**Background**

Survey firms and research institutes map land and inspect pipelines from the air. They need more range and payload than a battery drone gives, without hiring a crewed aircraft. We want to offer them a twin-boom unmanned aeroplane with a petrol engine and pusher propeller, sold ready to fly. We expect to build 150 a year. It is a middle-priced product: buyers compare prices, but also look at what a day's flying yields.

**Goals**

- Span 5 m. Take-off mass 80 kg at most, and 43.5 kg ready to fly with the camera but without fuel.
- Carry our survey camera or, in its place, other equipment of up to 20 kg measuring 260 x 200 x 200 mm.
- Fly for four hours at 120 km/h with either load, and climb at 4 m/s at full mass.
- Withstand 3 g in flight and touchdown at a sink rate of 1.2 m/s, both at 80 kg.
- Stop within 220 m from 23 m/s.

**Constraints**

- The camera weighs 3.4 kg. Its body is 150 x 130 x 150 mm high, with four M4 screws on 170 x 100 mm. Its lens, 72 mm across, reaches 38 mm below the base and needs a clear view down. Its battery weighs 2.55 kg and measures 200 x 65 x 90 mm.
- Taken apart, no piece may exceed 3.2 m, the load length of the customers' vans.
- The failure of one battery must not cost control of the aircraft.
- The crew must be able to stop the engine both by radio and by hand from outside.
- It is refuelled without being opened.
- It stands outdoors in strong sun, and petrol will be spilled on it.

The designer's answer:

**What 80 kg asks of a 5 m wing**

At 3 g the wing lifts 80 × 9.81 × 3 = 2,350 N. With a 560 mm chord in the middle and 420 mm near the tips, the area is about 2.55 m², or 308 N/m² in level flight. At a lift coefficient of 1.4 it stalls near 19 m/s, which suits a 23 m/s landing.

A 5 m wing has to come apart for a 3.2 m van. Two halves joined in the middle would put the joint where bending is greatest, about 1,250 N m. I split it in three instead, at 920 mm from the centre, just outside the booms. There each panel lifts 700 N at a lever of 0.74 m, so the joint sees 520 N m. A 35 × 31 mm carbon tube has a section modulus of 1,620 mm³ and takes that at 320 MPa, without credit for the panel's own weight. A 20 mm tube behind it keeps the panel from twisting, and one M5 screw keeps it on.

The pod hangs from the wing 120 mm either side of the centre, where bending is 1,250 N m. Two 20 × 3 mm carbon caps, 68 mm apart, carry 18 kN each: 300 MPa. Carbon sheets of 0.5 mm between the webs close a box that takes the booms' twist to the pod.

**Skins: paying in mass for minutes in the shop**

Carbon sandwich laid up in moulds would be lightest, but each skin costs hours of handwork, and there are over twenty at 150 aircraft a year. I form the skins from ASA sheet, which stands up to sun and takes minutes a piece. It needs draft, and its openings are routed afterwards.

Bare ASA isn't enough on the wing. A 0.9 mm sheet over a 250 mm bay buckles at 3.6 × 2,200 × (0.9/250)² = 0.1 MPa, and I estimate 4 MPa in it at 3 g. So wing and tailplane are filled with poured polyurethane foam, on which I expect the skin to hold to 18 MPa. The wing's middle bay and the bays over the booms, behind the spar, stay open for screws and leads, and the centre wing is empty behind its rear web; there the skin may buckle, and the caps carry the bending alone. Ribs, webs and frames are laser-cut plywood that slots together, and the edge strips are sawn spruce. The cowl is PPSU, for heat and petrol.

**Engine, propeller and fuel**

I assume a lift-to-drag ratio of 8. At 120 km/h drag is then 98 N, or 3.3 kW, and a 60 % efficient propeller needs 5.4 kW. An 8 kW engine would leave 1.5 kW, a climb of 1.9 m/s. The 170 cc twin with 13.3 kW leaves 4.7 kW, or 6 m/s. At 0.6 kg/kWh it burns 3.3 kg an hour, so 27 litres (20 kg) last six hours.

The 762 mm propeller turns between booms 1,400 mm apart, with 289 mm from blade tip to boom. The engine stands on four turned standoffs in rubber isolators. Sheet baffles with a scoop on each side drive air over the cylinders. The tank lies close to the centre of gravity. It is filled through a self-closing valve in the pod's side, and a second valve returns fuel to the can when it is full.

**Tail and controls**

Full elevator at 120 km/h puts about 330 N on the tailplane, half on each boom. At 1,350 mm behind the rear boom screw that is 223 N m, or 157 MPa in the 44 × 42 mm carbon tube, before the tail's own weight. The ASA boom round it is fairing and fin root.

An aileron is 1,150 × 110 mm. At 680 Pa and a hinge coefficient of 0.25 it needs 2.4 N m at full throw. Its servo gives 3.9 N m at most and 1.95 continuously, so full aileron is for short use. The elevators need half as much. Each control surface's servo lies on a printed cover and comes out with it. Arm and horn are both 25 mm.

**Landing and stopping**

At 1.2 m/s there are 58 J to absorb. Stiff legs with only 10 mm of give in the tyres would mean a mean force of 5.8 kN, over 7 g. A bow bent from 7075 plate sinks about 42 mm and holds it to 3.4 g, 1,334 N a wheel. At the clamps that is 1,334 × 333 mm = 444 N m on 76 × 12.7 mm: 217 MPa. My fuller estimate is 245 MPa. The bow has no hole where it bends; two saddles with rubber pads grip it. The propeller stands 146 mm clear. With the bow sunk and the ventral fins touching, about 40 mm remains, or 33 if the tyres give 10.

On free wheels with 3 % rolling drag it would run some 900 m. Brakes of 5 N m on 90 mm radius give 111 N, and stop it in 190 m. The nose wheel's contact point trails its steering axis by 70 mm, so turning it at rest under 104 N, with 20 kg on the deck, takes 104 × 0.8 × 0.070 = 5.8 N m. The servo gives 3.9 × 32/18 = 6.9 N m through its sprung arm. A 17 N/mm spring round the strut gives 30 mm of travel.

**Batteries, leads and the crew's hands**

Two 22 Ah packs feed the servos through a diode each, and either can carry everything. At 6 A together they last seven hours; one alone lasts 3.7. The ignition has its own pack, with an outside switch and a radio switch in series. Leads run aft over the tank and through paper tubes in the foam. Plugs at the wing panels and tailplane mate as the joints close; boom and centre-wing leads are plugged by hand.

**Putting it together**

Ribs, webs and tubes go into the skins before the foam is poured. The pod closes round its frames. Then come gear, engine, tank and equipment, the centre wing on two pegs and four M8 screws, the booms with the tail, and the panels. For transport the upper cowl lifts off after four screws and lets the wing, once unscrewed, slide aft off its pegs; the propeller stays on. Batteries and camera are reached through the nose hatch.

**Check against the brief**

- Span: met, 5,000 mm.
- Ready to fly without fuel, 43.5 kg: missed. I estimate 50 kg, still to be weighed; that is the price of ASA on foam. Before release either the buyer accepts 50 kg, at which four hours with 20 kg still fit under 80 kg, or the skins must become sandwich, at hours of handwork each: carbon on wing, tail and booms, but glass on the pod, where carbon would shield the aerials. Whether that saves the 6.5 kg is still to be calculated, and the model still has the ASA skins.
- Take-off at 80 kg: met with the camera and a full tank, about 70 kg. With 20 kg of other payload, only some 21 litres may be filled, and the gauge that this needs isn't in the model yet.
- Payload space: met. The deck is 320 × 234 mm, 210 mm of it clear in front of the tank stops, with 250 mm of height.
- Camera: met for size and mounting. Its 72 mm lens looks through an 80 mm port, clear to about 30° off the vertical, where the nose wheel begins; the camera's angle of view must still be asked.
- Four hours: about six with the camera and nearly five with 20 kg, by calculation; to be tested.
- Climb: 6 m/s by calculation; to be tested.
- 3 g: met by calculation in caps (300 MPa of some 1,000 in compression) and foam-backed skins (4 of 18). The joiners' 320 MPa hang on a lay-up that the order must still name. A load test must confirm it, above all over the open bays.
- Touchdown at 1.2 m/s: met by calculation, with 245 MPa in the bow of some 500 at yield; to be drop-tested. The 33 to 40 mm under the propeller is the thin spot.
- Stopping: 190 m on the brakes alone, if they keep their 5 N m when hot. Each takes up 10.6 kJ, enough to heat its 88 g armature by 250 K; their maker must confirm the torque for that, or they must grow.
- Van: met. The longest piece is the centre wing, 2,864 mm over its bonded joiners.
- Battery failure: met for control, but if a pack fails soon after take-off the other lasts 3.7 hours at most, so a four-hour flight must be cut short.
- Both engine stops and outside refuelling: met, by two switches in series and the valve in the pod's side. But the hand switch sits under the wing, 320 mm ahead of the turning propeller; it must move forward of the leading edge.
- Sun and petrol: ASA is painted. So are the firewall, engine shelf and tank floor, as bare plywood would soak up petrol; they get two-part polyurethane, with the faces to be bonded masked. The frames, gear plate and bearers round the tank are still bare and need paint too, as does the PPSU cowl, which sun makes brittle. To be tested.
- Price: not costed; that must be done before release.

One trade-off stays with the crew. A pusher is tail-heavy when empty, so it mustn't fly with the bay empty. With camera and camera battery both out and nothing on the deck it sits back on its ventral fins, which have plywood skids inside for that. With both in and the tank empty, the centre of gravity lies at 35 % of the mean chord, and I let it lie no further aft. About that point they bring 3.4 × 0.83 + 2.55 × 0.96 = 5.3 kg m. The deck's middle lies 0.445 m ahead of it, so without them the deck must carry 12 kg. With only the camera out it is 3.4 × 0.83 / 0.445 = 6.3 kg, and I ask for 7. A placard on the hatch frame gives both loads. For anything lighter the camera's battery stays in, and a steel plate of 186 × 116 × 20 mm takes the camera's place. It weighs the same 3.4 kg, and is counterbored to 4 mm for the camera's own screws. Weighing must confirm these loads before the placard is engraved, and other skins would change them.

A stand comes with the aircraft too, to hold the tail up while the bay is emptied. It goes under one boom just ahead of the tailplane, and its padded head screws up to 475 mm. The 115 N that would drop on the skids are 115 × 1.8 / 1.26 = 164 N there, so it is made for 200 N. Neither the stand nor the steel plate is in the model yet.

design.py (build123d, millimetres) builds the pieces and their assembly, and ends with product, the parts list, where each made piece names the folder of its shop programs. Part 1 of 6:

FILE: design.py
"""Twin-boom fixed-wing survey UAV with a pusher petrol engine, 5 m span."""
import functools
import math
from types import SimpleNamespace

from build123d import *

# The airframe is laid out about the wing's leading edge: x along the span to the aircraft's left, y aft, z up.
# Rated for 80 kg at take-off, 3 g in flight and a landing at 1.2 m/s (3.4 g). At 3 g the wing's skin bears 4 MPa; on its core it wrinkles at 18
# ASA is bonded with a toughened methacrylate, which follows its expansion against wood and carbon; wood and carbon are bonded with epoxy
SIT = 2.5  # degrees nose up on its wheels
BOND, RIM_BOND = 0.1, 0.08  # glue line; each half's share of it where two skins meet

# Aerofoils, inside the skin: the control points of the nose in parts of the chord; from the last one the face runs flat to the trailing edge
WING_TOP = ((0, 0), (0, 0.06), (0.17, 0.135), (0.45, 0.11), (0.65, 0.07))
WING_BOTTOM = ((0, 0), (0, -0.024), (0.03, -0.0335), (0.075, -0.0333), (0.2, -0.0288))
TAIL_TOP = ((0, 0), (0, 0.025), (0.09, 0.056), (0.3, 0.056), (0.45, 0.044))
TAIL_BOTTOM = tuple((u, -v) for u, v in TAIL_TOP)
FIN_TOP, FIN_BOTTOM = (tuple((u, 0.8 * v) for u, v in shape) for shape in (TAIL_TOP, TAIL_BOTTOM))
VENTRAL_TOP = tuple((u, 0.7 * v) for u, v in TAIL_TOP)

# Plywood
RIB, WEB, PLATE, FIREWALL, BLOCK = 3, 4, 6, 9, 12

# Wing
SPAN, JOINT_X, TIP_ROUND = 5000, 920, 100
ROOT_CHORD, TIP_CHORD, SPAR_AT = 560, 420, 0.3
WING_WALL, SEAM = 0.9, 0.8
TIP_WALL = 0.7  # the part of a wall by which the outside stands beyond the room at a tip
TIP_X = SPAN / 2 - TIP_ROUND
SPAR_Y, REAR_SPAR_Y, CAP = SPAR_AT * ROOT_CHORD, 440, (20, 3)
CENTRE_RIB, CENTRE_RIBS, OUTER_RIBS = WEB, (150, 405, 660, 740), (1181, 1425, 1720, 2020, 2335)
JOINERS = (SimpleNamespace(y=140, z=19, d=35, bore=31, sleeve=38, play=0.15, length=517), SimpleNamespace(y=390, z=14.5, d=20, bore=18, sleeve=22, play=0.3, length=262))
SLEEVE_BLOCK, SLEEVE_BLOCK_Z = (54, 56), 18
SHEAR_SHEET, NOSE_STRIP, POUR_HOLE = 0.5, 6, 16  # the centre wing's carbon sheets, the strips behind the leading edges and the webs' holes
CONDUIT, LINER = (18, 17), 1  # the cable tubes and the wall round each servo bay, which stay in the foam
LEAD_WAY = CONDUIT[0] + 2 * BOND
TAPE, TAPE_GAP = 0.25, 0.15  # glass tape inside the seams of pod and booms, and its glue
LEAD_Y, LEAD_Z, CONNECTOR = 300, 20, 16  # the cable way through the ribs, and the plugs at the joints
CONNECTOR_HOLE = 16.27  # a 41/64 inch drill
LOCK_Y, LOCK_X, LOCK_TONGUE, LOCK_NOSE, LOCK_PAD = 220, 885, (110, 24, 7.94), 15, (56, 50)
PANEL_PAD_X = 2 * JOINT_X - LOCK_X + 1
WING_HATCH, WING_HATCH_Y = (293, 190), 300
WING_HATCH_RIBS, SILL, SILL_LAP, SILL_LUG = (-135, -45, 45, 135), 16, 6, 13  # a screw at each end of each rib; the sills' width, their part under the hatch, and their lugs
WING_BOLT_X, WING_BOLT_Y, BOOM_BOLT_Y, FLOOR_Y = 120, (225, 360), (205, 415), (182, 436)
PEG, PEG_NOTCH, PEG_GAP = (20, 15), 19, 2  # height and length of the pegs in the leading edge
ACCESS, INSERT = 14, (4, 6)  # the holes over the boom screws; the inserts of the wing hatch and the cowl
PITOT_AT, PITOT_STEM = (800, LEAD_Y), (8, 22)

# Pod
POD_NOSE, POD_NOSE_Z, POD_END, COWL_END = -1124, -238, 564, 780
POD_HALF, POD_TOP, POD_BELLY, POD_WIDEST, POD_REAR_TOP = 180, 62, -334, -130, 18
POD_WALL, HATCH_WALL, COWL_WALL, DRAFT, FRAME_GAP = 1.8, 1.5, 1.1, 1.5, 0.2
SEAM_Y, SEAM_Z, SEAM_SLOPE, SEAM_CORNER, DECK_Z = -140, -64, 4.8, 50, 20
LATCH_Y, LATCH_Z, LATCH_PLATE, LATCH_BUSH = -201, -87, (72, 18, 1.9), (12, 19)
HOOK, HOOK_X, HOOK_Y, RAIL_WIDTH = 3.04, 25, -915, 14
BAY_FRAME_Y, GEAR_FRAME_Y, GEAR_FRAME, TANK_WAY_TOP = (-717, -420), (262, 381), (BLOCK, FIREWALL), -30
GEAR_BAY, REAR_SILL_Z, GEAR_TAB = (GEAR_FRAME_Y[0] + GEAR_FRAME[0] / 2 + BOND, GEAR_FRAME_Y[1] - GEAR_FRAME[1] / 2 - BOND), -256, (92, 30)
BEARER, BEARER_X, BEARER_Y, SILL_Z = (15, 12), 50, (-935, GEAR_FRAME_Y[0] - GEAR_FRAME[0] / 2 - BOND), -288
BATTERY_TRAY_Y, PAYLOAD_TRAY_Y, TANK_FLOOR_Y = (-910, -718), (-715, -135), (-85, 320)
CARGO_Y, CARGO_Z, CARGO_HALF, LEDGE_X, CARGO_SCREWS = (-368, -134), -204, 160, 147, (308, 170)  # the payload's deck and its ledges
STOP_X, STOP, CHOCK_X = 111, (24, 48), 58  # what holds the tank in front and behind
POD_TAPE, SHELF_TAB = 40, (100, 30)
TRAY_SCREW_Y = ((-803.5, -725), (-708, -560, -400, -150))
TANK, TANK_Y, TANK_ROUND, TANK_WALL, TANK_PAD, TANK_STRAP_Y = (290, 456, 230), 118, 30, 2.5, 4, (25, 195)  # 27 litres under 1.3 of air
TANK_Z = SILL_Z + WEB + TANK_PAD + TANK[2] / 2
FILLER, FILLER_Y, PICKUP_Z, PICKUP_HOLE, PICKUP_DROOP = (50, 18, 32), -166, -80, 12, 10
VALVES, VALVE_D = ((-75, -10), (-35, -10)), 12  # the fuelling and the return valve on the left side
BARBS, LEVEL = {"vent": (-5, 0), "fill": (5, 0), "level": (0, 6.5)}, 18  # in the tank's plug; how far under the tank's roof the level tube ends
VENT_PIPE, VENT_BARB = 45, 24  # below and above the belly
CAMERA_Y, CAMERA_PORT, VENT_AT = -636, 80, (35, -108)
BOARD, BOARD_AT, BOARD_HOLES, BOARD_LIFT = (110, 70, 1.6), (0, -225), (2 * BEARER_X, 60), 8
BOARD_PLUGS = {"J1": (-33, -26), "J2": (33, -26), "J3": (30, 26), "J4": (-30, 26), "J5": (48, 10), "J6": (-48.5, 10), "J7": (-49.5, -8), "J8": (0, -28), "J9": (0, 26)}
COWL_SCREW_Z, COWL_SCREW_Y = (-14, -175, -235), POD_END + BLOCK / 2 + BOND
COWL_TAB, COWL_TAB_Y, COWL_TAB_SCREW = (14, 36, 4.76), 702, 10  # the tabs that join the cowl's halves, and their screw above the seam
SCOOP = SimpleNamespace(mouth=(245, 570), end=(134, 726), half=53, wall=0.91, foot=14, feet=(55, 105), lip=14, screws=(25, 172), apron=(50, 625), gap=2)  # each side wall from mouth to end, (x, y)
COWL_PORTS, STACK = (56, 40), (25, 150)  # the holes round the exhaust pipes and under the carburettor; the pipes' place and length
SWITCH_Y = 470
ANTENNA, ANTENNA_Y, ANTENNA_Z, ANTENNA_TAB = (56, 56, 17), -114, 38, 30  # the satellite receiver under the pod's roof, and its shelf
FAIRING_Y = 408
PLACARD, PLACARD_UP = (100, 30, 0.8), 79  # on the hatch frame's front, between the tank's way and the antenna shelf; its height above the seam

# Engine and propeller
THRUST_Z, ENGINE_BOLTS, STANDOFF, ENGINE_LENGTH = -100, 80, (22, 30.75), 190
ISOLATOR = SimpleNamespace(bore=10, hole=14, free=5, fitted=4.5)
COWL_SEAM_Z = THRUST_Z - SCOOP.half - 3  # just under the scoops
STANDOFF_SPIGOT = FIREWALL + 2 * ISOLATOR.fitted
ENGINE_Y = POD_END + ISOLATOR.fitted + STANDOFF[1]
CYLINDER_Y, STAGGER, PORT_X, PORT_Z, THROTTLE_Z, THROTTLE_X, THROTTLE_ROD = 58, 10, 85, -55, -85, 20, 160
PROP_D, PROP_PITCH, PROP_HUB, PROP_BOLTS, PROP_PLATE = 762, 305, (58, 24), 34, 4.76  # 30 x 12 inches

# Booms and tail
BOOM_X, BOOM_HALF, BOOM_TOP, BOOM_BOTTOM, BOOM_FULL = 700, 30, -11, -117, 3
BOOM_NOSE, BOOM_NOSE_Z, BOOM_TAPER, BOOM_END, BOOM_WALL = 18, -22, 1985, 2165, 0.9
BOOM_TUBE, BOOM_TUBE_Z, BOOM_TUBE_Y, BOOM_FORMER_Y, HARDPOINT = (44, 42), -78, (190, 1985), (920, 1250, 1580), 12.7
BOOM_TAPE, BOOM_TAPE_Y, PLUG_PLATE_X = 20, (900, 1770), 22.5
FIN_POST_Y, FIN_POST_TOP, BOOM_LEAD_Z, TAIL_LEAD_Y = (1800, 1925), (105, 190), -34, 1875
RUDDER_LEAD_Y, RUDDER_LEAD_HOLE, ROOT_RIB_AT, ROOT_RIB_END = FIN_POST_Y[1] + 21, 12, 0.8, 2050
KEEL_LEG, HARDPOINT_FOOT = 22, -107
TAIL_WALL, TAIL_LE, TAIL_CHORD, TAIL_Z = 0.6, 1650, 455, -48
TAIL_HALF = BOOM_X - BOOM_HALF - 0.05
TAIL_SPAR, TAIL_SPAR_Y, TAIL_RIBS = (20, 18), 1765, (-470, -235, 0, 235, 470)
FIN_WALL, FIN_CANT, FIN_OUT, FIN_HEIGHT, FIN_ROUND = 1.0, 15, 4, 392, 40

# Control surfaces and their drives
SURFACE_WALL, SURFACE_GAP, HINGE_GAP, HINGE_D, NOSE_SPAR, HORN = 0.8, 2, 1.2, 5, 16, 2
EDGE_STRIP, HINGE_BLOCK = (24, 10), (20, 11)  # from the trailing edge to both sides of its strip
ARM, ROD, BALL = 25, 72, 6  # a parallelogram: arm and horn are alike
STANDARD = SimpleNamespace(name="Standard servo", case=(20, 40, 38.4), shaft=10, holes=(10, 48), lugs=54, grams=73)
SLIM = SimpleNamespace(name="Slim servo", case=(15, 34, 36.5), shaft=9, holes=(7.5, 42), lugs=48, grams=48)
LUG_Z, LUG, LUG_HOLE, EYELET, ARM_TOP, SERVO_SOCKET = -10.5, 2.5, 4.3, (5.8, 0.4), 6, 6
COVER, COVER_X, COVER_SCREWS, BAY_WINDOW, BAY_FRAME = (76, 70, 1.6), -15, (66, 58), (56, 62), (92, 84)
COVER_RIB, BIGHT, FIN_SERVO_RIBS = 2.4, 110, (COVER_X - 42, COVER_X + 42)  # BIGHT: the room for a lead in front of its servo

# Landing gear
MAIN_Y, MAIN_Z, TRACK = 320, -558, 836
MAIN = SimpleNamespace(tyre=180, wide=54, bead=104, flange=113, hub=44, bearing=(10, 26, 8), ring=15.1, boss=36, spokes=5, spoke=9, bolts=52)
NOSE = SimpleNamespace(tyre=144, wide=38, bead=86, flange=94, hub=32, bearing=(8, 22, 7), ring=12.5, boss=30, spokes=3, spoke=11, bolts=0)
BRAKE, BRAKE_GAP, BRAKE_SCREWS, BRAKE_LEAD_AT = (68, 40), 0.2, (19, 14), (30, 396)  # across and bore; its screws above and beside the axle
BOW, BOW_TOP, BOW_FLAT, BOW_ARCS, BOW_STRAIGHT, BOW_WIDTH = 12.7, -329, 108, ((315, 50), (115, 40)), 13, (76, 46)
CLAMP = SimpleNamespace(x=85, wide=15.88, long=102, bar=9.53, pad=4, fitted=3.55, backing=(20, 103, 7.94), ear=4)  # the bow's two clamps
GEAR_BOLTS, GEAR_SEAT_Z = (2 * CLAMP.x, BOW_WIDTH[0] + 13), -313
CLAMP_Z = BOW_TOP - BOW - CLAMP.fitted
STRUT_Y, STRUT_Z, RAKE, STRUT_D, STRUT_FOOT, STRUT_TOP, SPIGOT = -958, -333, 7, 19, -128, 178, (16, 30)
NOSE_AXLE_Y, FORK_LEAN, FORK, FORK_REACH, FORK_GAP, FORK_WIDTH, FOOT_BLOCK = -936, 32, 6.35, 82, 46, 22.2, 25.4
SEAT, SEAT_Z, SEAT_BACK, SEAT_SCREWS, BUSH = (38, 16), (44, 164), 24, 22, (23, 29, 3)
COLLAR, STEER_ARM, STEER_REACH, NOSE_TRAVEL, PIN_D = (30, 12), 12.7, 32, 30, 5
SAVER, NOSE_WALL = 18, FIREWALL  # the reach of the steering servo's arm, and the frame that carries the leg
PIN_HOLE = PIN_D - 0.01
SPRING = SimpleNamespace(wire=3.8, outer=30, coils=7, free=80)  # 17 N/mm: it takes up 11 J
STEER_TOP = SEAT_Z[1] - SEAT[1] / 2 - BUSH[2]
COLLAR_Z = SEAT_Z[0] + SEAT[1] / 2 + BUSH[2]
SPRING_FITTED = STEER_TOP - STEER_ARM - COLLAR_Z - COLLAR[1]


def tan(degrees):
    return math.tan(math.radians(degrees))


def cos(degrees):
    return math.cos(math.radians(degrees))


def sin(degrees):
    return math.sin(math.radians(degrees))


def ease(v, start, end):
    """Runs smoothly from 0 at start to 1 at end."""
    t = min(max((v - start) / (end - start), 0), 1)
    return t * t * (3 - 2 * t)


def swell(run, length, power):
    """A rounded end: 0 at its tip, 1 from length on."""
    return math.sqrt(1 - (1 - min(run / length, 1)) ** power)


def crossing(above, a, b):
    """Where above() changes its sign between a and b."""
    first = above(a) > 0
    for _ in range(40):
        a, b = ((a + b) / 2, b) if (above((a + b) / 2) > 0) == first else (a, (a + b) / 2)
    return a


# ---------------------------------------------------------------- flying surfaces: span along x, chord along y
# root and tip: (x, leading edge, chord); cap: (length, rounding of the leading edge, of the trailing edge)
CENTRE = SimpleNamespace(root=(-JOINT_X, 0, ROOT_CHORD), tip=(JOINT_X, 0, ROOT_CHORD), cap=None, top=WING_TOP, bottom=WING_BOTTOM, wall=WING_WALL)
OUTER = SimpleNamespace(root=(JOINT_X + SEAM, 0, ROOT_CHORD), tip=(TIP_X, SPAR_AT * (ROOT_CHORD - TIP_CHORD), TIP_CHORD), cap=(TIP_ROUND - TIP_WALL * (WING_WALL - RIM_BOND), 80, 90), top=WING_TOP, bottom=WING_BOTTOM, wall=WING_WALL)
TAILPLANE = SimpleNamespace(root=(-TAIL_HALF, TAIL_LE, TAIL_CHORD), tip=(TAIL_HALF, TAIL_LE, TAIL_CHORD), cap=None, top=TAIL_TOP, bottom=TAIL_BOTTOM, wall=TAIL_WALL)
FIN = SimpleNamespace(root=(-25, 1600, 545), tip=(FIN_HEIGHT - FIN_ROUND, 2060, 245), cap=(FIN_ROUND, 80, 6), top=FIN_TOP, bottom=FIN_BOTTOM, wall=FIN_WALL)
VENTRAL = SimpleNamespace(root=(85, 1720, 420), tip=(265, 2060, 112), cap=(22, 22, 10), top=VENTRAL_TOP, wall=BOOM_WALL)
VENTRAL_AT = Plane((0, 0, 0), (0, 0, -1), (1, 0, 0)).location


def station(panel, x):
    """Leading edge and chord at x."""
    t = (x - panel.root[0]) / (panel.tip[0] - panel.root[0])
    return tuple(a + t * (b - a) for a, b in zip(panel.root[1:], panel.tip[1:]))


def foil_point(shape, t, le, chord, grow=0.0, thick=1.0):
    """The point (y, z) at t along an aerofoil's nose, grow outside it, and its direction there."""
    points = [Vector(le + u * chord, v * chord * thick) for u, v in shape]
    while len(points) > 2:
        points = [a + (b - a) * t for a, b in zip(points, points[1:])]
    way = (points[1] - points[0]).normalized()
    return points[0] + (points[1] - points[0]) * t + Vector(-way.Y, way.X) * grow * math.copysign(1, shape[1][1]), way


def foil_z(shape, y, le=0, chord=ROOT_CHORD, grow=0.0):
    """The height of an aerofoil's face at y."""
    last, way = foil_point(shape, 1, le, chord, grow)
    if y >= last.X:
        return last.Y + (y - last.X) * way.Y / way.X
    return foil_point(shape, crossing(lambda t: foil_point(shape, t, le, chord, grow)[0].X - y, 0, 1), le, chord, grow)[0].Y


def foil_edges(shape, le, chord, grow=0.0, thick=1.0):
    """One face of an aerofoil in the XY plane, from the leading to the trailing edge."""
    steps = [0, 0.04, 0.09, 0.15, 0.22, 0.3, 0.4, 0.5, 0.65, 0.8, 1]
    nose = [foil_point(shape, t, le, chord, grow, thick) for t in steps]
    last, way = nose[-1]
    tail = last + way * (le + chord + grow - last.X) / way.X
    speed = [4 * (Vector(shape[a][0] - shape[b][0], (shape[a][1] - shape[b][1]) * thick) * chord).length for a, b in ((1, 0), (4, 3))]
    edges = [Edge.make_spline([p for p, _ in nose], [nose[0][1] * (speed[0] + 3 * grow), way * speed[1]], parameters=steps, scale=False), Edge.make_line(last, tail)]
    return edges + [Edge.make_line(tail, (tail.X, 0))] if grow > 0 else edges


def foil_wire(shape, x, le, chord, grow, thick=1.0):
    edges = foil_edges(shape, le, chord, grow, thick)
    return Plane.YZ.offset(x) * Wire([*edges, Edge.make_line(edges[-1] @ 1, edges[0] @ 0)])


def half_panel(panel, shape, grow=0.0, past=0.0):
    """The body on one side of the chord plane: grow outside the room, and past its open ends."""
    x0, x1 = panel.root[0] - past, panel.tip[0] + (0 if panel.cap else past)
    shift = TIP_WALL * grow if panel.cap else 0
    body = Solid.make_loft([foil_wire(shape, x, *station(panel, x - shift), grow) for x in (x0, x1 + shift)], True)
    if not panel.cap:
        return body
    length, front, back = panel.cap
    wires = []
    for a in (0, 12, 24, 36, 48, 60, 72, 83):
        x = x1 + length * sin(a) / sin(83)
        le, chord = station(panel, x)
        short = chord - (front + back) * (1 - cos(a))
        wires.append(foil_wire(shape, x + shift, le + front * (1 - cos(a)), short, grow, (cos(a) - 0.09 * (a / 83) ** 8) * (chord / short) ** 0.5))
    return body.fuse(Solid.make_loft(wires))


def skin(panel, shape):
    """One skin of a flying surface, before it is trimmed."""
    return Pos(0, 0, math.copysign(RIM_BOND, shape[1][1])) * half_panel(panel, shape, panel.wall - RIM_BOND) - half_panel(panel, shape, past=1)


# ---------------------------------------------------------------- pod and booms: lofted along y
def pod_row(y, wall=0.0):
    """Half width, bottom, top, height of the widest line, and how full the section is above and below it (2 is an ellipse)."""
    run, aft = y - POD_NOSE - wall, max((y - POD_END + 0.4 * wall * ease(y, POD_END, COWL_END)) / (COWL_END - POD_END), 0)
    cowl = math.sqrt(1 - 0.06 * aft - 0.51 * aft**5)
    mid = POD_NOSE_Z + (POD_WIDEST - POD_NOSE_Z) * ease(y, POD_NOSE, 0)
    top = POD_NOSE_Z + (POD_TOP - wall - POD_NOSE_Z) * swell(run, 540 - wall, 2.4) - (POD_TOP - POD_REAR_TOP) * ease(y, 150, 540)
    bottom = POD_NOSE_Z + (POD_BELLY + wall - POD_NOSE_Z) * swell(run, 420 - wall, 2.1) + 14 * ease(y, 0, POD_END)
    above = 2.4 + 0.8 * ease(y, POD_NOSE, -400) + 0.1 * ease(y, -300, 30) - 0.5 * ease(y, 300, COWL_END)
    below = 2.6 + 2.2 * ease(y, POD_NOSE, -400) - 1.6 * ease(y, 300, COWL_END)
    half = (POD_HALF - wall) * swell(run, 500 - wall, 2.6)
    return half * cowl, mid + (bottom - mid) * cowl, mid + (top - mid) * cowl, mid, *(n + 0.012 * wall * (n - 2) for n in (above, below))


def boom_row(y, wall=0.0):
    run, tail = y - BOOM_NOSE - wall, max(y - BOOM_TAPER, 0) / (BOOM_END - BOOM_TAPER)
    half = (BOOM_HALF - wall) * swell(run, 170 - wall, 2.2) - (BOOM_HALF - 2.5) * tail**2
    mid = BOOM_NOSE_Z + ((BOOM_TOP + BOOM_BOTTOM) / 2 - BOOM_NOSE_Z) * ease(y, BOOM_NOSE, 620)
    top = BOOM_NOSE_Z + (12 - wall - BOOM_NOSE_Z) * swell(run, 170 - wall, 2.2) - (12 - BOOM_TOP) * ease(y, 380, 720) - 12 * tail**2
    bottom = BOOM_NOSE_Z + (BOOM_BOTTOM - 5 + wall - BOOM_NOSE_Z) * swell(run, 230 - wall, 2.3) + 5 * ease(y, 300, 900)
    full = 2.2 + (BOOM_FULL - 2.2) * ease(y, BOOM_NOSE, 250)
    return half, bottom, top, mid, full, full


def row_top(row, x):
    """The height of a section's top at x."""
    half, _, top, mid, full, _ = row
    return mid + (top - mid - tan(DRAFT) * abs(x)) * max(1 - abs(x / half) ** full, 0) ** (1 / full)


def row_x(row, z):
    """A section's half width at z."""
    half, bottom, top, mid, above, below = row
    high, full = (top - mid, above) if z > mid else (mid - bottom, below)
    return crossing(lambda x: (x / half) ** full + (abs(z - mid) / (high - tan(DRAFT) * x)) ** full - 1, 0, half)


def row_edge(y, row, side=1):
    """One side of a section, from top to bottom, with draft at the parting."""
    half, bottom, top, mid, above, below = row
    points = []
    for a in range(0, 181, 9):
        high, full = (top - mid, above) if a < 90 else (mid - bottom, below)
        reach = (abs(cos(a)) ** full + abs(sin(a)) ** full) ** (-1 / full)
        x = half * reach * sin(a) if a < 180 else 0
        points.append(Vector(side * x, y, mid + (high - tan(DRAFT) * x) * reach * cos(a)))
    ways = [Vector(way * side, 0, -tan(DRAFT)) * half * math.pi / 20 for way in (1, -1)]
    return Edge.make_spline(points, ways, parameters=list(range(21)), scale=False)


def hull(row, stations, wall=0.0, whole=False):
    """The half at +x, or the whole, of a body through its sections."""
    wires = []
    for y in stations:
        edge = row_edge(y, row(y, wall))
        wires.append(Wire([edge, row_edge(y, row(y, wall), -1).reversed() if whole else Edge.make_line(edge @ 1, edge @ 0)]))
    return Solid.make_loft(wires)


def spaced(start, end, count):
    return [start + (end - start) * k / (count - 1) for k in range(count)]


def nose_stations(tip, length, count):
    return [tip + length * t**2 for t in spaced(0.025, 1, count)]


@functools.cache
def pod_body(wall=0.0, past=0.0, whole=False):
    return hull(pod_row, nose_stations(POD_NOSE + wall, 520, 15) + spaced(POD_NOSE + 600, POD_END + past, 14), wall, whole)


@functools.cache
def cowl_body(wall=0.0, past=0.0):
    return hull(pod_row, spaced(POD_END + SEAM - min(past, SEAM), COWL_END + past, 9), wall, True)


@functools.cache
def boom_body(wall, past=0.0):
    """Half a boom with its ventral fin. Its tail stays open as a drain."""
    stations = nose_stations(BOOM_NOSE + wall, 230, 11) + spaced(300, 1900, 26) + spaced(1950, BOOM_END + past, 8)
    return hull(boom_row, stations, wall).fuse(VENTRAL_AT * half_panel(VENTRAL, VENTRAL_TOP, BOOM_WALL - wall))


# ---------------------------------------------------------------- where the groups lie in the airframe
def slope(shape):
    """Of an aerofoil's flat rear face."""
    return abs(shape[-1][1]) / (1 - shape[-1][0])


def control(name, panel, chord, x0, x1, swing, hinges, ribs, servo, servo_at, spar):
    """A control surface from x0 to x1. Its frame has x along the hinge, y aft through the trailing edge and the servo at -z."""
    start, end = (Vector(x, sum(station(panel, x)), 0) for x in (x0, x1))
    along, length = (end - start).normalized(), (end - start).length
    up, down = (math.degrees(math.atan(slope(shape) / along.X)) for shape in (panel.top, panel.bottom))
    aft = Vector(-along.Y, along.X, 0) * cos((up - down) / 2) - Vector(0, 0, sin((up - down) / 2))
    skew, wedge = along.Y / aft.Y, (up + down) / 2
    frame = Plane(start - aft * chord - along * skew * chord, along, along.cross(aft)).location
    lift = servo.case[0] / 2 + 0.2
    bay = Pos(servo_at * length, chord, 0) * Rot(wedge, 0, 0) * Pos(0, servo.shaft - chord * cos(wedge) - math.sqrt(ROD**2 - (chord * sin(wedge) - lift) ** 2), 0)
    nose = 1 + (chord * tan(wedge) - 1.5) * tan(swing + 2)
    return SimpleNamespace(name=name, panel=panel, chord=chord, x0=x0, x1=x1, swing=swing, length=length, skew=skew, wedge=wedge, frame=frame, bay=bay, servo=servo, nose=nose, spar=spar,
                           hinges=[h * length for h in hinges], ribs=spaced(RIB, length - RIB, ribs), horn_x=servo_at * length + ARM_TOP - HORN / 2)


AILERON = control("Aileron", OUTER, 110, OUTER_RIBS[0] + RIB / 2 + SURFACE_GAP, OUTER_RIBS[-1] - RIB / 2 - SURFACE_GAP, 20, (0.05, 0.33, 0.65, 0.95), 11, STANDARD, 0.39, WEB)
ELEVATOR = control("Elevator", TAILPLANE, 100, SURFACE_GAP, TAIL_HALF - SURFACE_GAP, 20, (0.08, 0.44, 0.9), 7, STANDARD, 0.56, WEB)
RUDDER = control("Rudder", FIN, 85, 7, FIN.tip[0] - RIB - SURFACE_GAP - 1, 25, (0.12, 0.6, 0.88), 3, SLIM, 0.38, PLATE)

FLOOR_SLOPE = math.degrees(math.atan(slope(WING_BOTTOM)))
FLOOR = Pos(0, ROOT_CHORD, 0) * Rot(FLOOR_SLOPE, 0, 0) * Pos(0, -ROOT_CHORD, 0)  # the inside of the wing's flat bottom
ROOF = Pos(0, ROOT_CHORD, 0) * Rot(-math.degrees(math.atan(slope(WING_TOP))), 0, 0) * Pos(0, -ROOT_CHORD, WING_WALL + BOND)  # the outside of its flat rear top
HATCH = Pos(0, SEAM_Y, SEAM_Z) * Rot(SEAM_SLOPE, 0, 0)  # the nose hatch's seam
STRUT = Pos(0, STRUT_Y, STRUT_Z) * Rot(-RAKE, 0, 0)
FIN_AT = Plane((-BOOM_X - FIN_OUT, 0, BOOM_TOP), (-sin(FIN_CANT), 0, cos(FIN_CANT)), (-cos(FIN_CANT), 0, -sin(FIN_CANT))).location  # the right fin
LIFT = MAIN.tyre / 2 + MAIN_Y * sin(SIT) - MAIN_Z * cos(SIT)
WORLD = Pos(0, 0, LIFT) * Rot(-SIT, 0, 0)
NOSE_AXLE = (STRUT.inverse() * Pos(0, NOSE_AXLE_Y, (NOSE.tyre / 2 - LIFT + NOSE_AXLE_Y * sin(SIT)) / cos(SIT))).position
FORK_AT = Pos(NOSE_AXLE) * Rot(FORK_LEAN, 0, 0)


def rib_at(x):
    """The place of a flat piece that stands along the chord."""
    return Plane.YZ.offset(x).location


def frame_at(y):
    """The place of a flat piece that stands across the aircraft."""
    return Plane.XZ.offset(-y).location


def spot(place, *point):
    return (place * Pos(*point)).position


def grid(size, centre=(0, 0)):
    return [(centre[0] + i * size[0] / 2, centre[1] + j * size[1] / 2) for i in (-1, 1) for j in (-1, 1)]


def mirrored(part):
    with BuildPart() as other:
        add(mirror_of(part))
    return other.part


def mirror_of(shape):
    return shape.mirror(Plane.YZ)


# ---------------------------------------------------------------- skins of the wing and tail
def bay_opening(surface):
    """The servo cover's opening, seen square to the chord plane."""
    corners = [spot(surface.frame * surface.bay, x, y, 0) for x, y in grid((COVER[0] + 1.2, COVER[1] + 1.2), (COVER_X, 0))]
    with BuildSketch() as opening:
        Polygon(*[(corners[k].X, corners[k].Y) for k in (0, 2, 3, 1)], align=None)
        fillet(opening.vertices(), 5.5)
    return opening.sketch


def cut_out(surface, side, x0, x1):
    """What a control surface takes from the skin above (1) or below (-1)."""
    a, b = (spot(surface.frame, x, -HINGE_GAP, side * (surface.chord + HINGE_GAP) * tan(surface.wedge)) for x in (0, surface.length))
    y0, y1 = (a.Y + (b.Y - a.Y) * (x - a.X) / (b.X - a.X) for x in (x0, x1))
    with BuildSketch() as notch:
        Polygon((x0, y0), (x1, y1), (x1, y1 + 200), (x0, y0 + 200), align=None)
    return notch.sketch


def trimmed(blank, openings):
    """A formed skin with its openings routed along z."""
    with BuildPart() as part:
        add(blank)
        for opening in openings:
            extrude(Pos(0, 0, -100) * opening, amount=200, dir=(0, 0, 1), mode=Mode.SUBTRACT)
    return part.part


def holes(*places):
    """Round openings (x, y, diameter)."""
    return [Face(Wire.make_circle(d / 2, Plane((x, y, 0)))) for x, y, d in places]


def wing_hatch_outline(grow):
    with BuildSketch() as outline:
        with Locations((0, WING_HATCH_Y)):
            RectangleRounded(WING_HATCH[0] + 2 * grow, WING_HATCH[1] + 2 * grow, 10 + grow)
    return outline.sketch


def access_holes():
    """Over the boom screws, on the wing's outside, z out of it."""
    return [on_wing(x, spot(FLOOR, x, y, foil_z(WING_TOP, y) - foil_z(WING_BOTTOM, y)).Y) for x in (-BOOM_X, BOOM_X) for y in BOOM_BOLT_Y]


def peg_notches():
    return holes((-WING_BOLT_X, 0, PEG_NOTCH), (WING_BOLT_X, 0, PEG_NOTCH))


def centre_upper_openings():
    return [wing_hatch_outline(SEAM / 2), *holes(*[(place.position.X, place.position.Y, ACCESS) for place in access_holes()]), *peg_notches()]


def centre_lower_openings():
    places = [(0, LEAD_Y, 50), (*PITOT_AT, PITOT_STEM[0] + 2 * BOND)]
    for side in (-1, 1):
        places += [(side * WING_BOLT_X, y, 9.5) for y in WING_BOLT_Y] + [(side * BOOM_X, y, 7.5) for y in BOOM_BOLT_Y] + [(side * BOOM_X, LEAD_Y, 18), (side * LOCK_X, LOCK_Y, 5.6)]
    return holes(*[(x, spot(FLOOR, x, y, 0).Y, d) for x, y, d in places]) + peg_notches()


def outer_openings(side):
    return [cut_out(AILERON, side, AILERON.x0 - SURFACE_GAP + 0.3, AILERON.x1 + SURFACE_GAP - 0.3)] + [bay_opening(AILERON)] * (side < 0)


def fin_foot(side):
    """What lies below the line on which a fin's skin meets the boom."""
    shape, points = (FIN_TOP if side > 0 else FIN_BOTTOM), []
    for t in [0, 0.05, 0.1, 0.17, 0.25, 0.35, 0.5, 0.7, 0.85, 1, 1.2, 1.4, 1.6, 1.8]:
        def on_skin(h, grow):
            le, chord = station(FIN, h)
            point, way = foil_point(shape, min(t, 1), le, chord, grow)
            return point + way * max(t - 1, 0) * chord / 2

        def over_boom(h, grow):
            p = spot(FIN_AT, h, on_skin(h, grow).X, on_skin(h, grow).Y)
            return p.Z - row_top(boom_row(p.Y, -0.2), p.X + BOOM_X)

        h = max(crossing(lambda h: over_boom(h, grow), -20, 30) for grow in (0, FIN_WALL)) + 0.2
        points.append((h, on_skin(h, FIN_WALL / 2).X))
    with BuildSketch() as foot:
        with BuildLine():
            Spline(*points[3:])
            Polyline(points[-1], (-60, points[-1][1]), (-60, FIN.root[1] - 40), (points[0][0], FIN.root[1] - 40), points[0], points[2], points[3])
        make_face()
    return foot.sketch


def fin_openings(side):
    return [cut_out(RUDDER, side, FIN.root[0] - 20, FIN.tip[0] - RIB - 1), fin_foot(side)] + [bay_opening(RUDDER)] * (side < 0)


def tailplane_end(side):
    return spot(ELEVATOR.frame, 0, -HINGE_GAP, side * (ELEVATOR.chord + HINGE_GAP) * tan(ELEVATOR.wedge)).Y


def tailplane_bays():
    return [bay_opening(ELEVATOR), mirror_of(bay_opening(ELEVATOR))]


def make_centre_upper_skin():
    return trimmed(skin(CENTRE, WING_TOP), centre_upper_openings())


def make_centre_lower_skin():
    return trimmed(skin(CENTRE, WING_BOTTOM), centre_lower_openings())


def on_wing(x, y):
    """A place on the centre wing's top, z out of it."""
    z = [foil_z(WING_TOP, y + d, grow=WING_WALL) for d in (-1, 0, 1)]
    return Pos(x, y, z[1]) * Rot(math.degrees(math.atan((z[2] - z[0]) / 2)), 0, 0)


def hatch_sills():
    """On the wing's outside over the sills at the hatch's front and rear edge, y toward its middle."""
    return [on_wing(0, WING_HATCH_Y + way * (WING_HATCH[1] / 2 - 2)) * Rot(0, 0, 90 + 90 * way) for way in (-1, 1)]


def wing_hatch_screws():
    return [sill * Pos(x, SILL_LAP) for sill in hatch_sills() for x in WING_HATCH_RIBS]


def make_wing_hatch():
    """At 3 g it is lifted with 660 Pa: its ribs keep it within 0.8 mm, and each screw holds 5 N."""
    with BuildPart() as hatch:
        add(skin(CENTRE, WING_TOP))
        extrude(wing_hatch_outline(-SEAM / 2), amount=100, mode=Mode.INTERSECT)
        with Locations(*wing_hatch_screws()):
            Cylinder(1.6, 8, mode=Mode.SUBTRACT)
    return hatch.part


@functools.cache
def make_left_upper_skin():
    return trimmed(skin(OUTER, WING_TOP), outer_openings(1))


@functools.cache
def make_left_lower_skin():
    return trimmed(skin(OUTER, WING_BOTTOM), outer_openings(-1))


def make_right_upper_skin():
    return mirrored(make_left_upper_skin())


def make_right_lower_skin():
    return mirrored(make_left_lower_skin())


def tailplane_skin(shape, side, openings):
    with BuildPart() as part:
        add(trimmed(skin(TAILPLANE, shape), openings))
        split(bisect_by=Plane.XZ.offset(-tailplane_end(side)))
    return part.part


def make_tailplane_upper_skin():
    return tailplane_skin(TAIL_TOP, 1, [])


def make_tailplane_lower_skin():
    return tailplane_skin(TAIL_BOTTOM, -1, tailplane_bays())


@functools.cache
def make_right_fin_outer_skin():
    return trimmed(skin(FIN, FIN_TOP), fin_openings(1))


@functools.cache
def make_right_fin_inner_skin():
    return trimmed(skin(FIN, FIN_BOTTOM), fin_openings(-1))


def make_left_fin_outer_skin():
    return mirrored(make_right_fin_outer_skin())


def make_left_fin_inner_skin():
    return mirrored(make_right_fin_inner_skin())


# ---------------------------------------------------------------- ribs and spars
def section_face(panel, x, end=None, gap=BOND):
    """The room inside the skins at x, less the glue line, cut off at y = end."""
    le, chord = station(panel, x)
    end = end or le + chord - 14
    top, bottom = (foil_edges(shape, le, chord, -gap)[0] for shape in (panel.top, panel.bottom))
    tail = [Vector(end, foil_z(shape, end, le, chord, -gap)) for shape in (panel.top, panel.bottom)]
    return Face(Wire([top, Edge.make_line(top @ 1, tail[0]), Edge.make_line(*tail), Edge.make_line(tail[1], bottom @ 1), bottom]))


def heights(panel, x, y):
    return [foil_z(shape, y, *station(panel, x)) for shape in (panel.bottom, panel.top)]


def cap_place(panel, side, x0, x1):
    """The middle of the spar cap that lies from x0 to x1 against the upper (1) or lower (-1) skin."""
    a, b = (Vector(x, SPAR_Y, heights(panel, x, SPAR_Y)[side > 0]) for x in (x0, x1))
    across = Vector(0, 2, heights(panel, x0, SPAR_Y + 1)[side > 0] - heights(panel, x0, SPAR_Y - 1)[side > 0])
    return Plane((a + b) / 2, b - a, (b - a).cross(across)).location * Pos(0, 0, -side * (CAP[1] / 2 + (0.2 if side > 0 else BOND)))


def cap_notches(panel, x):
    for side in (-1, 1):
        z = [heights(panel, x, SPAR_Y + d)[side > 0] for d in (-1, 0, 1)]
        yield Pos(SPAR_Y, z[1]) * Rot(0, 0, math.degrees(math.atan((z[2] - z[0]) / 2)))


def rib_window(panel, x, at, long):
    """at and long are parts of the chord."""
    le, chord = station(panel, x)
    low, high = heights(panel, x, le + at * chord)
    with BuildSketch() as window:
        with Locations((le + at * chord, (low + high) / 2)):
            SlotOverall(long * chord, round(0.5 * (high - low)))
    return window.sketch


def nose_window(panel, x):
    """The foam runs from bay to bay through it."""
    return rib_window(panel, x, 0.11, 0.09)


def nose_notch(panel, x):
    """What the strip behind the leading edge takes from a rib."""
    with BuildSketch() as notch:
        with Locations((station(panel, x)[0], 0)):
            Rectangle(2 * (NOSE_STRIP + BOND), 60)
    return notch.sketch


def wing_rib(panel, x, thick, joiners, end=None, joint=False):
    """A rib whose outer face lies at x, half-lapped with the spar webs."""
    with BuildPart() as rib:
        with BuildSketch():
            add(section_face(panel, x, end))
            add([nose_notch(panel, x), nose_window(panel, x)], mode=Mode.SUBTRACT)
            with Locations(*cap_notches(panel, x)):
                Rectangle(CAP[0] + 0.4, 2 * (CAP[1] + 0.4), mode=Mode.SUBTRACT)
            for y in (SPAR_Y, REAR_SPAR_Y)[: 1 + (panel is CENTRE and not joint)]:
                with Locations((y, sum(heights(panel, x, y)) / 2)):
                    Rectangle(WEB + 0.2, 100, align=(Align.CENTER, Align.MAX), mode=Mode.SUBTRACT)
            for joiner in joiners:
                with Locations((joiner.y, joiner.z)):
                    Circle(joiner.sleeve / 2 + BOND, mode=Mode.SUBTRACT)
            if joint:
                with Locations((LEAD_Y, LEAD_Z)):
                    Circle(CONNECTOR / 2 + BOND, mode=Mode.SUBTRACT)
                tongue = spot(FLOOR, 0, LOCK_Y, WEB + 2 * BOND + LOCK_TONGUE[2] / 2)
                with Locations((tongue.Y, tongue.Z)):
                    Rectangle(LOCK_TONGUE[1] + 0.4, LOCK_TONGUE[2] + 0.4, FLOOR_SLOPE, mode=Mode.SUBTRACT)
            elif panel is CENTRE:
                with Locations((LEAD_Y, LEAD_Z)):
                    Circle(LEAD_WAY / 2, mode=Mode.SUBTRACT)
            else:
                for at, long in [(0.385, 0.09), (0.535, 0.14)] + [(0.215, 0.09)] * (not joiners):
                    add(rib_window(panel, x, at, long), mode=Mode.SUBTRACT)
        extrude(amount=thick / 2, both=True)
    return rib.part


def make_centre_rib():
    return wing_rib(CENTRE, 0, CENTRE_RIB, JOINERS)


def make_peg_rib():
    """Runs from the main web to a peg in front of the leading edge, on which the pod's wing frame hangs."""
    high, long = PEG[0] / 2, PEG[1]
    with BuildPart() as rib:
        with BuildSketch():
            add(section_face(CENTRE, 0))
            Rectangle(SPAR_Y - WEB / 2 - BOND, 200, align=(Align.MIN, Align.CENTER), mode=Mode.INTERSECT)
            with Locations(*cap_notches(CENTRE, 0)):
                Rectangle(CAP[0] + 0.4, 2 * (CAP[1] + 0.4), mode=Mode.SUBTRACT)
            with Locations(Rot(0, 0, FLOOR_SLOPE)):
                Polygon((long, -high), (long, high), (3 - long, high), (-long, high - 2), (-long, 2 - high), (3 - long, -high), align=None)
            with Locations((100, sum(heights(CENTRE, 0, 100)) / 2)):
                SlotOverall(50, 28, mode=Mode.SUBTRACT)
        extrude(amount=BLOCK / 2, both=True)
    return rib.part


def make_joint_rib():
    return wing_rib(OUTER, OUTER.root[0] + PLATE, PLATE, JOINERS, joint=True)


def outer_rib(k):
    x = OUTER_RIBS[k] + RIB / 2
    spar = spot(AILERON.frame, (x - AILERON.x0) * AILERON.length / (AILERON.x1 - AILERON.x0), -HINGE_GAP - AILERON.spar, -AILERON.chord * tan(AILERON.wedge) - 1).Y - 0.25
    return wing_rib(OUTER, x, RIB, [j for j in JOINERS if OUTER.root[0] + j.length > x], spar if 0 < k < len(OUTER_RIBS) - 1 else None)


def make_outer_rib_1():
    return outer_rib(0)


def make_outer_rib_2():
    return outer_rib(1)


def make_outer_rib_3():
    return outer_rib(2)


def make_outer_rib_4():
    return outer_rib(3)


def make_tip_rib():
    return outer_rib(4)


def pour_holes(panel, stations):
    """One in the main web of each bay between the stations, except over the boom: (x, z, diameter)."""
    middles = [(a + b) / 2 for a, b in zip(stations, stations[1:]) if (a + b) / 2 != BOOM_X]
    return [(x, sum(heights(panel, x, SPAR_Y)) / 2, POUR_HOLE) for x in middles]


CENTRE_POUR, OUTER_POUR = pour_holes(CENTRE, (*CENTRE_RIBS, JOINT_X)), pour_holes(OUTER, (JOINT_X, *OUTER_RIBS))


def web(panel, y, x0, x1, ribs, caps, bores=()):
    """A spar web in the plane across the aircraft, slotted from above for ribs (x, thickness)."""
    def edges(x):
        low, high = zip(*(heights(panel, x, y + d) for d in (-WEB / 2, WEB / 2)))
        return max(low) + BOND + caps * (CAP[1] + BOND), min(high) - BOND - caps * (CAP[1] + 0.2)

    with BuildPart() as part:
        with BuildSketch():
            Polygon((x0, edges(x0)[0]), (x1, edges(x1)[0]), (x1, edges(x1)[1]), (x0, edges(x0)[1]), align=None)
            for x, thick in ribs:
                with Locations((x, sum(heights(panel, x + thick / 2, y)) / 2 - 0.2)):
                    Rectangle(thick + 0.2, 100, align=(Align.CENTER, Align.MIN), mode=Mode.SUBTRACT)
            for bore in holes(*bores):
                add(bore, mode=Mode.SUBTRACT)
        extrude(amount=WEB / 2, both=True)
    return part.part


def make_centre_web():
    ribs = [(side * x, CENTRE_RIB) for side in (-1, 1) for x in CENTRE_RIBS] + [(side * (JOINT_X - PLATE / 2), PLATE) for side in (-1, 1)]
    return web(CENTRE, SPAR_Y, -JOINT_X, JOINT_X, ribs, True, [(side * x, z, d) for side in (-1, 1) for x, z, d in CENTRE_POUR])


def make_centre_rear_web():
    return web(CENTRE, REAR_SPAR_Y, -JOINT_X + PLATE + BOND, JOINT_X - PLATE - BOND, [(side * x, CENTRE_RIB) for side in (-1, 1) for x in CENTRE_RIBS], False)


def make_outer_web():
    return web(OUTER, SPAR_Y, OUTER.root[0], OUTER_RIBS[-1] + RIB / 2, [(OUTER.root[0] + PLATE / 2, PLATE)] + [(x, RIB) for x in OUTER_RIBS], True, OUTER_POUR)


def flat(size, thick, bores=(), radius=3, centre=(0, 0)):
    """A plate with rounded corners and holes (x, y, diameter)."""
    with BuildPart() as plate:
        with BuildSketch():
            with Locations(centre):
                RectangleRounded(*size, radius)
            for x, y, d in bores:
                with Locations((x, y)):
                    Circle(d / 2, mode=Mode.SUBTRACT)
        extrude(amount=thick / 2, both=True)
    return plate.part


def floor_plate(width, thick, bores):
    return flat((width - CENTRE_RIB - 2 * BOND, FLOOR_Y[1] - FLOOR_Y[0]), thick, bores, centre=(0, sum(FLOOR_Y) / 2))


def make_wing_floor():
    with BuildPart() as floor:
        add(floor_plate(2 * CENTRE_RIBS[0], PLATE, [(x, y, 9) for x in (-WING_BOLT_X, WING_BOLT_X) for y in WING_BOLT_Y] + [(0, LEAD_Y, 50)]))
        with BuildSketch():
            with Locations((0, FLOOR_Y[0] + 48), (0, FLOOR_Y[1] - 54)):
                RectangleRounded(170, 66, 20)
        extrude(amount=PLATE, both=True, mode=Mode.SUBTRACT)
    return floor.part


def make_boom_plate():
    with BuildPart() as plate:
        add(floor_plate(CENTRE_RIBS[3] - CENTRE_RIBS[2], FIREWALL, [(0, y, 6.6) for y in BOOM_BOLT_Y]))
        with BuildSketch():
            with Locations((0, sum(BOOM_BOLT_Y) / 2)):
                RectangleRounded(44, 130, 15)
        extrude(amount=FIREWALL, both=True, mode=Mode.SUBTRACT)
    return plate.part


SLEEVE_BLOCK_AT, BESIDE = (SPAR_Y - WEB / 2 - BOND - SLEEVE_BLOCK[0] / 2, SLEEVE_BLOCK_Z), BOND + BLOCK / 2
CENTRE_BLOCKS = (CENTRE_RIBS[1] + CENTRE_RIB / 2 + BESIDE, JOINT_X - PLATE - BESIDE)
OUTER_BLOCKS = (OUTER.root[0] + PLATE + BESIDE, OUTER_RIBS[1] - RIB / 2 - BESIDE)
SHEAR_BAY = CENTRE_RIBS[1] - CENTRE_RIBS[0] - CENTRE_RIB - 2 * BOND
CENTRE_NOSE, OUTER_NOSE, TAIL_NOSE = (WING_BOLT_X + PEG_NOTCH / 2, JOINT_X), (OUTER.root[0] + 1, OUTER_RIBS[-1]), (-TAIL_HALF, TAIL_HALF)


def make_sleeve_block():
    """One at each end of a front sleeve, bonded to the main web and the rib beside it."""
    front = JOINERS[0]
    return flat(SLEEVE_BLOCK, BLOCK, [(front.y, front.z, front.sleeve + 2 * BOND)], 2, SLEEVE_BLOCK_AT)


def shear_section(side, outside, inside):
    """A layer under the upper (1) or lower (-1) skin, from the spar cap to the rear web."""
    front, back = SPAR_Y + CAP[0] / 2 + 2 * BOND, REAR_SPAR_Y - WEB / 2 - BOND
    with BuildSketch() as layer:
        add(section_face(CENTRE, 0, back, outside))
        add(section_face(CENTRE, 0, back + 5, inside), mode=Mode.SUBTRACT)
        with Locations((front, 5)):
            Rectangle(ROOT_CHORD, 100, align=(Align.MIN, Align.MIN if side > 0 else Align.MAX), mode=Mode.INTERSECT)
    return layer.sketch


def make_shear_sheet(side):
    """With the two webs these close a carbon box from each boom to the pod, five times as stiff in torsion as the skins."""
    with BuildPart() as sheet:
        extrude(shear_section(side, BOND, BOND + SHEAR_SHEET), amount=SHEAR_BAY / 2, both=True)
    return sheet.part


def nose_place(panel, x0, x1):
    """The middle of the leading edge from x0 to x1, x along it."""
    a, b = (Vector(x, station(panel, x)[0]) for x in (x0, x1))
    return Plane((a + b) / 2, b - a, (0, 0, 1)).location


def nose_strip_section(panel):
    top, bottom = ([tuple(foil_point(shape, t, 0, panel.tip[2], -BOND)[0])[:2] for t in (0.025, 0.09)] for shape in (panel.top, panel.bottom))
    return [(NOSE_STRIP, top[1][1]), *top[::-1], *bottom, (NOSE_STRIP, bottom[1][1])]


def nose_strip(panel, span):
    """Both skins close on it, so that their seam is lined up and backed."""
    with BuildPart() as strip:
        with BuildSketch(Plane.YZ):
            Polygon(*nose_strip_section(panel), align=None)
        extrude(amount=(span[1] - span[0]) / 2, both=True)
    return strip.part


def make_centre_nose_strip():
    return nose_strip(CENTRE, CENTRE_NOSE)


def make_outer_nose_strip():
    return nose_strip(OUTER, OUTER_NOSE)


def make_tail_nose_strip():
    return nose_strip(TAILPLANE, TAIL_NOSE)


def make_lock_pad():
    return flat(LOCK_PAD, WEB, [(0, 0, 5.5)])


def make_lock_tongue():
    """Tapped M5 for the screw that keeps the outer panel on. It is bonded in with the panel in place and the screw tight."""
    return flat(LOCK_TONGUE[:2], LOCK_TONGUE[2], [(0, 0, 5)], 10, (LOCK_TONGUE[0] / 2 - LOCK_NOSE, 0))

def under_hatch(half, thick, middle, ends):
    """A strip on edge that follows the wing's top from inside, half to each side of the hatch's middle."""
    ys = spaced(WING_HATCH_Y - half, WING_HATCH_Y + half, 9)
    top = [(y, foil_z(WING_TOP, y, grow=-BOND)) for y in ys]
    with BuildPart() as strip:
        with BuildSketch():
            with BuildLine():
                Spline(*top)
                Polyline(top[-1], (ys[-1], top[-1][1] - ends), (WING_HATCH_Y, top[4][1] - middle), (ys[0], top[0][1] - ends), top[0])
            make_face()
        extrude(amount=thick / 2, both=True)
    return strip.part


def make_hatch_ledge():
    return under_hatch(WING_HATCH[1] / 2 - SILL_LAP - 2, PLATE, 10, 10)


def make_hatch_rib():
    return under_hatch(WING_HATCH[1] / 2 - 2 - SILL_LAP - SILL_LUG / 2 - 1.5, RIB, 13, 6)


def make_hatch_sill():
    """Bonded under the skin from rib to rib; the wing's screws pass between its lugs."""
    with BuildPart() as sill:
        with BuildSketch():
            with Locations((0, SILL_LAP - 2)):
                Rectangle(2 * (CENTRE_RIBS[0] - CENTRE_RIB / 2 - BOND), SILL, align=(Align.CENTER, Align.MAX))
            with Locations(*[(x, SILL_LAP) for x in WING_HATCH_RIBS]):
                Circle(SILL_LUG / 2)
                Rectangle(SILL_LUG, SILL_LAP, align=(Align.CENTER, Align.MAX))
                Circle(INSERT[0] / 2, mode=Mode.SUBTRACT)
        extrude(amount=PLATE / 2, both=True)
    return sill.part


def tail_rib(thick, bores, windows):
    with BuildPart() as rib:
        with BuildSketch():
            add(section_face(TAILPLANE, 0, tailplane_end(1) - ELEVATOR.spar - BOND))
            add([nose_notch(TAILPLANE, 0), nose_window(TAILPLANE, 0)], mode=Mode.SUBTRACT)
            for y, d in [(TAIL_SPAR_Y, TAIL_SPAR[0] + 2 * BOND), *bores]:
                with Locations((y, 0)):
                    Circle(d / 2, mode=Mode.SUBTRACT)
            for y, long, high in windows:
                with Locations((y, 0)):
                    SlotOverall(long, high, mode=Mode.SUBTRACT)
        extrude(amount=thick / 2, both=True)
    return rib.part


def make_tail_rib():
    return tail_rib(RIB, [], [(TAIL_LEAD_Y - 60, 54, 26), (TAIL_LEAD_Y + 20, 80, LEAD_WAY + 0.8)])


def make_tail_end_rib():
    return tail_rib(PLATE, [*[(y, 6.5) for y in FIN_POST_Y], (TAIL_LEAD_Y, CONNECTOR + 2 * BOND)], [])


def make_fin_rib():
    with BuildPart() as rib:
        extrude(section_face(FIN, FIN.tip[0] - 1, sum(station(FIN, FIN.tip[0] - 1)) - 16) & section_face(FIN, FIN.tip[0] - 1 - RIB), amount=RIB / 2, both=True)
    return rib.part


# ---------------------------------------------------------------- foam cores
# Each is poured into the closed skins through the end rib's nose window while they lie in their closing fixture. The conduits, with the leads in them, and the bays' liners stay in.
# The gauge's waxed mandrels fill a panel's sleeves during the pour. They, a waxed copy of the lock tongue and the tail's waxed screws are drawn out, each straight through its own hole;
# the holes for hinges and lock screw are drilled on into the foam.
def along_x(x, y, z):
    return Pos(x, y, z) * Rot(0, 90, 0)


def along_y(x, y, z):
    return Pos(x, y, z) * Rot(-90, 0, 0)


def room(place, *ranges):
    """A box between the given x, y and z in a frame."""
    return place * Solid.make_box(*(b - a for a, b in ranges), Plane(tuple(a for a, _ in ranges)))


def bore_x(x0, x1, y, z, d):
    return Solid.make_cylinder(d / 2, x1 - x0, Plane((x0, y, z), z_dir=(1, 0, 0)))


def rib_rooms(panel, stations, thick):
    """The ribs and their glue; the foam passes their nose windows."""
    for x in stations:
        with BuildPart() as slab:
            with BuildSketch(Plane.YZ.offset(x)):
                with Locations((station(panel, x)[0] + ROOT_CHORD / 2, 0)):
                    Rectangle(1.2 * ROOT_CHORD, 200)
                add(offset(nose_window(panel, x + thick / 2), -1, mode=Mode.PRIVATE), mode=Mode.SUBTRACT)
            extrude(amount=thick / 2 + BOND, both=True)
        yield slab.part


def spar_rooms(panel, x0, x1, pours, blocks, sleeves):
    """The main web with its holes, the caps, the sleeves that start at the given x, and their blocks."""
    with BuildPart() as slab:
        with BuildSketch(Plane.XZ.offset(-SPAR_Y)):
            Rectangle(2 * SPAN, 200)
            add(holes(*[(x, z, d - 1) for x, z, d in pours]), mode=Mode.SUBTRACT)
        extrude(amount=WEB / 2 + BOND, both=True)
    rooms, wide = [slab.part], CAP[0] / 2 + 3 * BOND
    rooms += [room(cap_place(panel, side, x0, x1), (-SPAN, SPAN), (-wide, wide), sorted((-side * (CAP[1] / 2 + BOND), side * 5))) for side in (1, -1)]
    rooms += [room(Pos(x, *SLEEVE_BLOCK_AT), *[(-size / 2 - 2 * BOND, size / 2 + 2 * BOND) for size in (BLOCK, *SLEEVE_BLOCK)]) for x in blocks]
    return rooms + [bore_x(x - 1, x + joiner.length + 1, joiner.y, joiner.z, joiner.sleeve + 2 * BOND) for x, joiner in zip(sleeves, JOINERS)]


def bay_room(surface, grow=0.0):
    """For the servo and the bight of its lead."""
    return room(surface.frame * surface.bay * Pos(COVER_X, 0), (-BAY_WINDOW[0] / 2 - grow, BAY_WINDOW[0] / 2 + grow), (-BIGHT - grow, BAY_WINDOW[1] / 2 + grow), (-5, 80))


def frame_room(surface):
    return room(surface.frame * surface.bay * Pos(COVER_X, 0), *[(-size / 2 - BOND, size / 2 + BOND) for size in BAY_FRAME], (-6, PLATE + 2 * BOND))


def bay_x(surface):
    return spot(surface.frame * surface.bay, COVER_X, 0, 0).X


# From x to x, and the place across
INNER_CONDUIT = (CENTRE_RIBS[0] - CENTRE_RIB / 2, CENTRE_RIBS[2] + CENTRE_RIB / 2, LEAD_Y, LEAD_Z)
JOINT_CONDUIT = (CENTRE_RIBS[3] - CENTRE_RIB / 2, JOINT_X - PLATE - BOND, LEAD_Y, LEAD_Z)
PANEL_CONDUIT = (OUTER.root[0] + PLATE + BOND, round(bay_x(AILERON) - BAY_WINDOW[0] / 2) + 7, LEAD_Y, LEAD_Z)
TAIL_CONDUIT = (round(bay_x(ELEVATOR) + BAY_WINDOW[0] / 2) - 2, TAIL_HALF - PLATE - BOND, TAIL_LEAD_Y, 0)


def conduit_room(conduit):
    return bore_x(conduit[0] - 1, conduit[1] + 1, *conduit[2:], LEAD_WAY)


def pitot_room():
    return FLOOR * Pos(*PITOT_AT, -5) * Solid.make_cylinder(PITOT_STEM[0] / 2 + BOND, PITOT_STEM[1] + 10)


def make_conduit(conduit):
    return tube(*CONDUIT, conduit[1] - conduit[0])


def make_pitot_conduit():
    """The probe's stem ends in it."""
    with BuildPart() as conduit:
        add(make_conduit(JOINT_CONDUIT))
        add(along_x(JOINT_CONDUIT[0], LEAD_Y, LEAD_Z).inverse() * pitot_room(), mode=Mode.SUBTRACT)
    return conduit.part
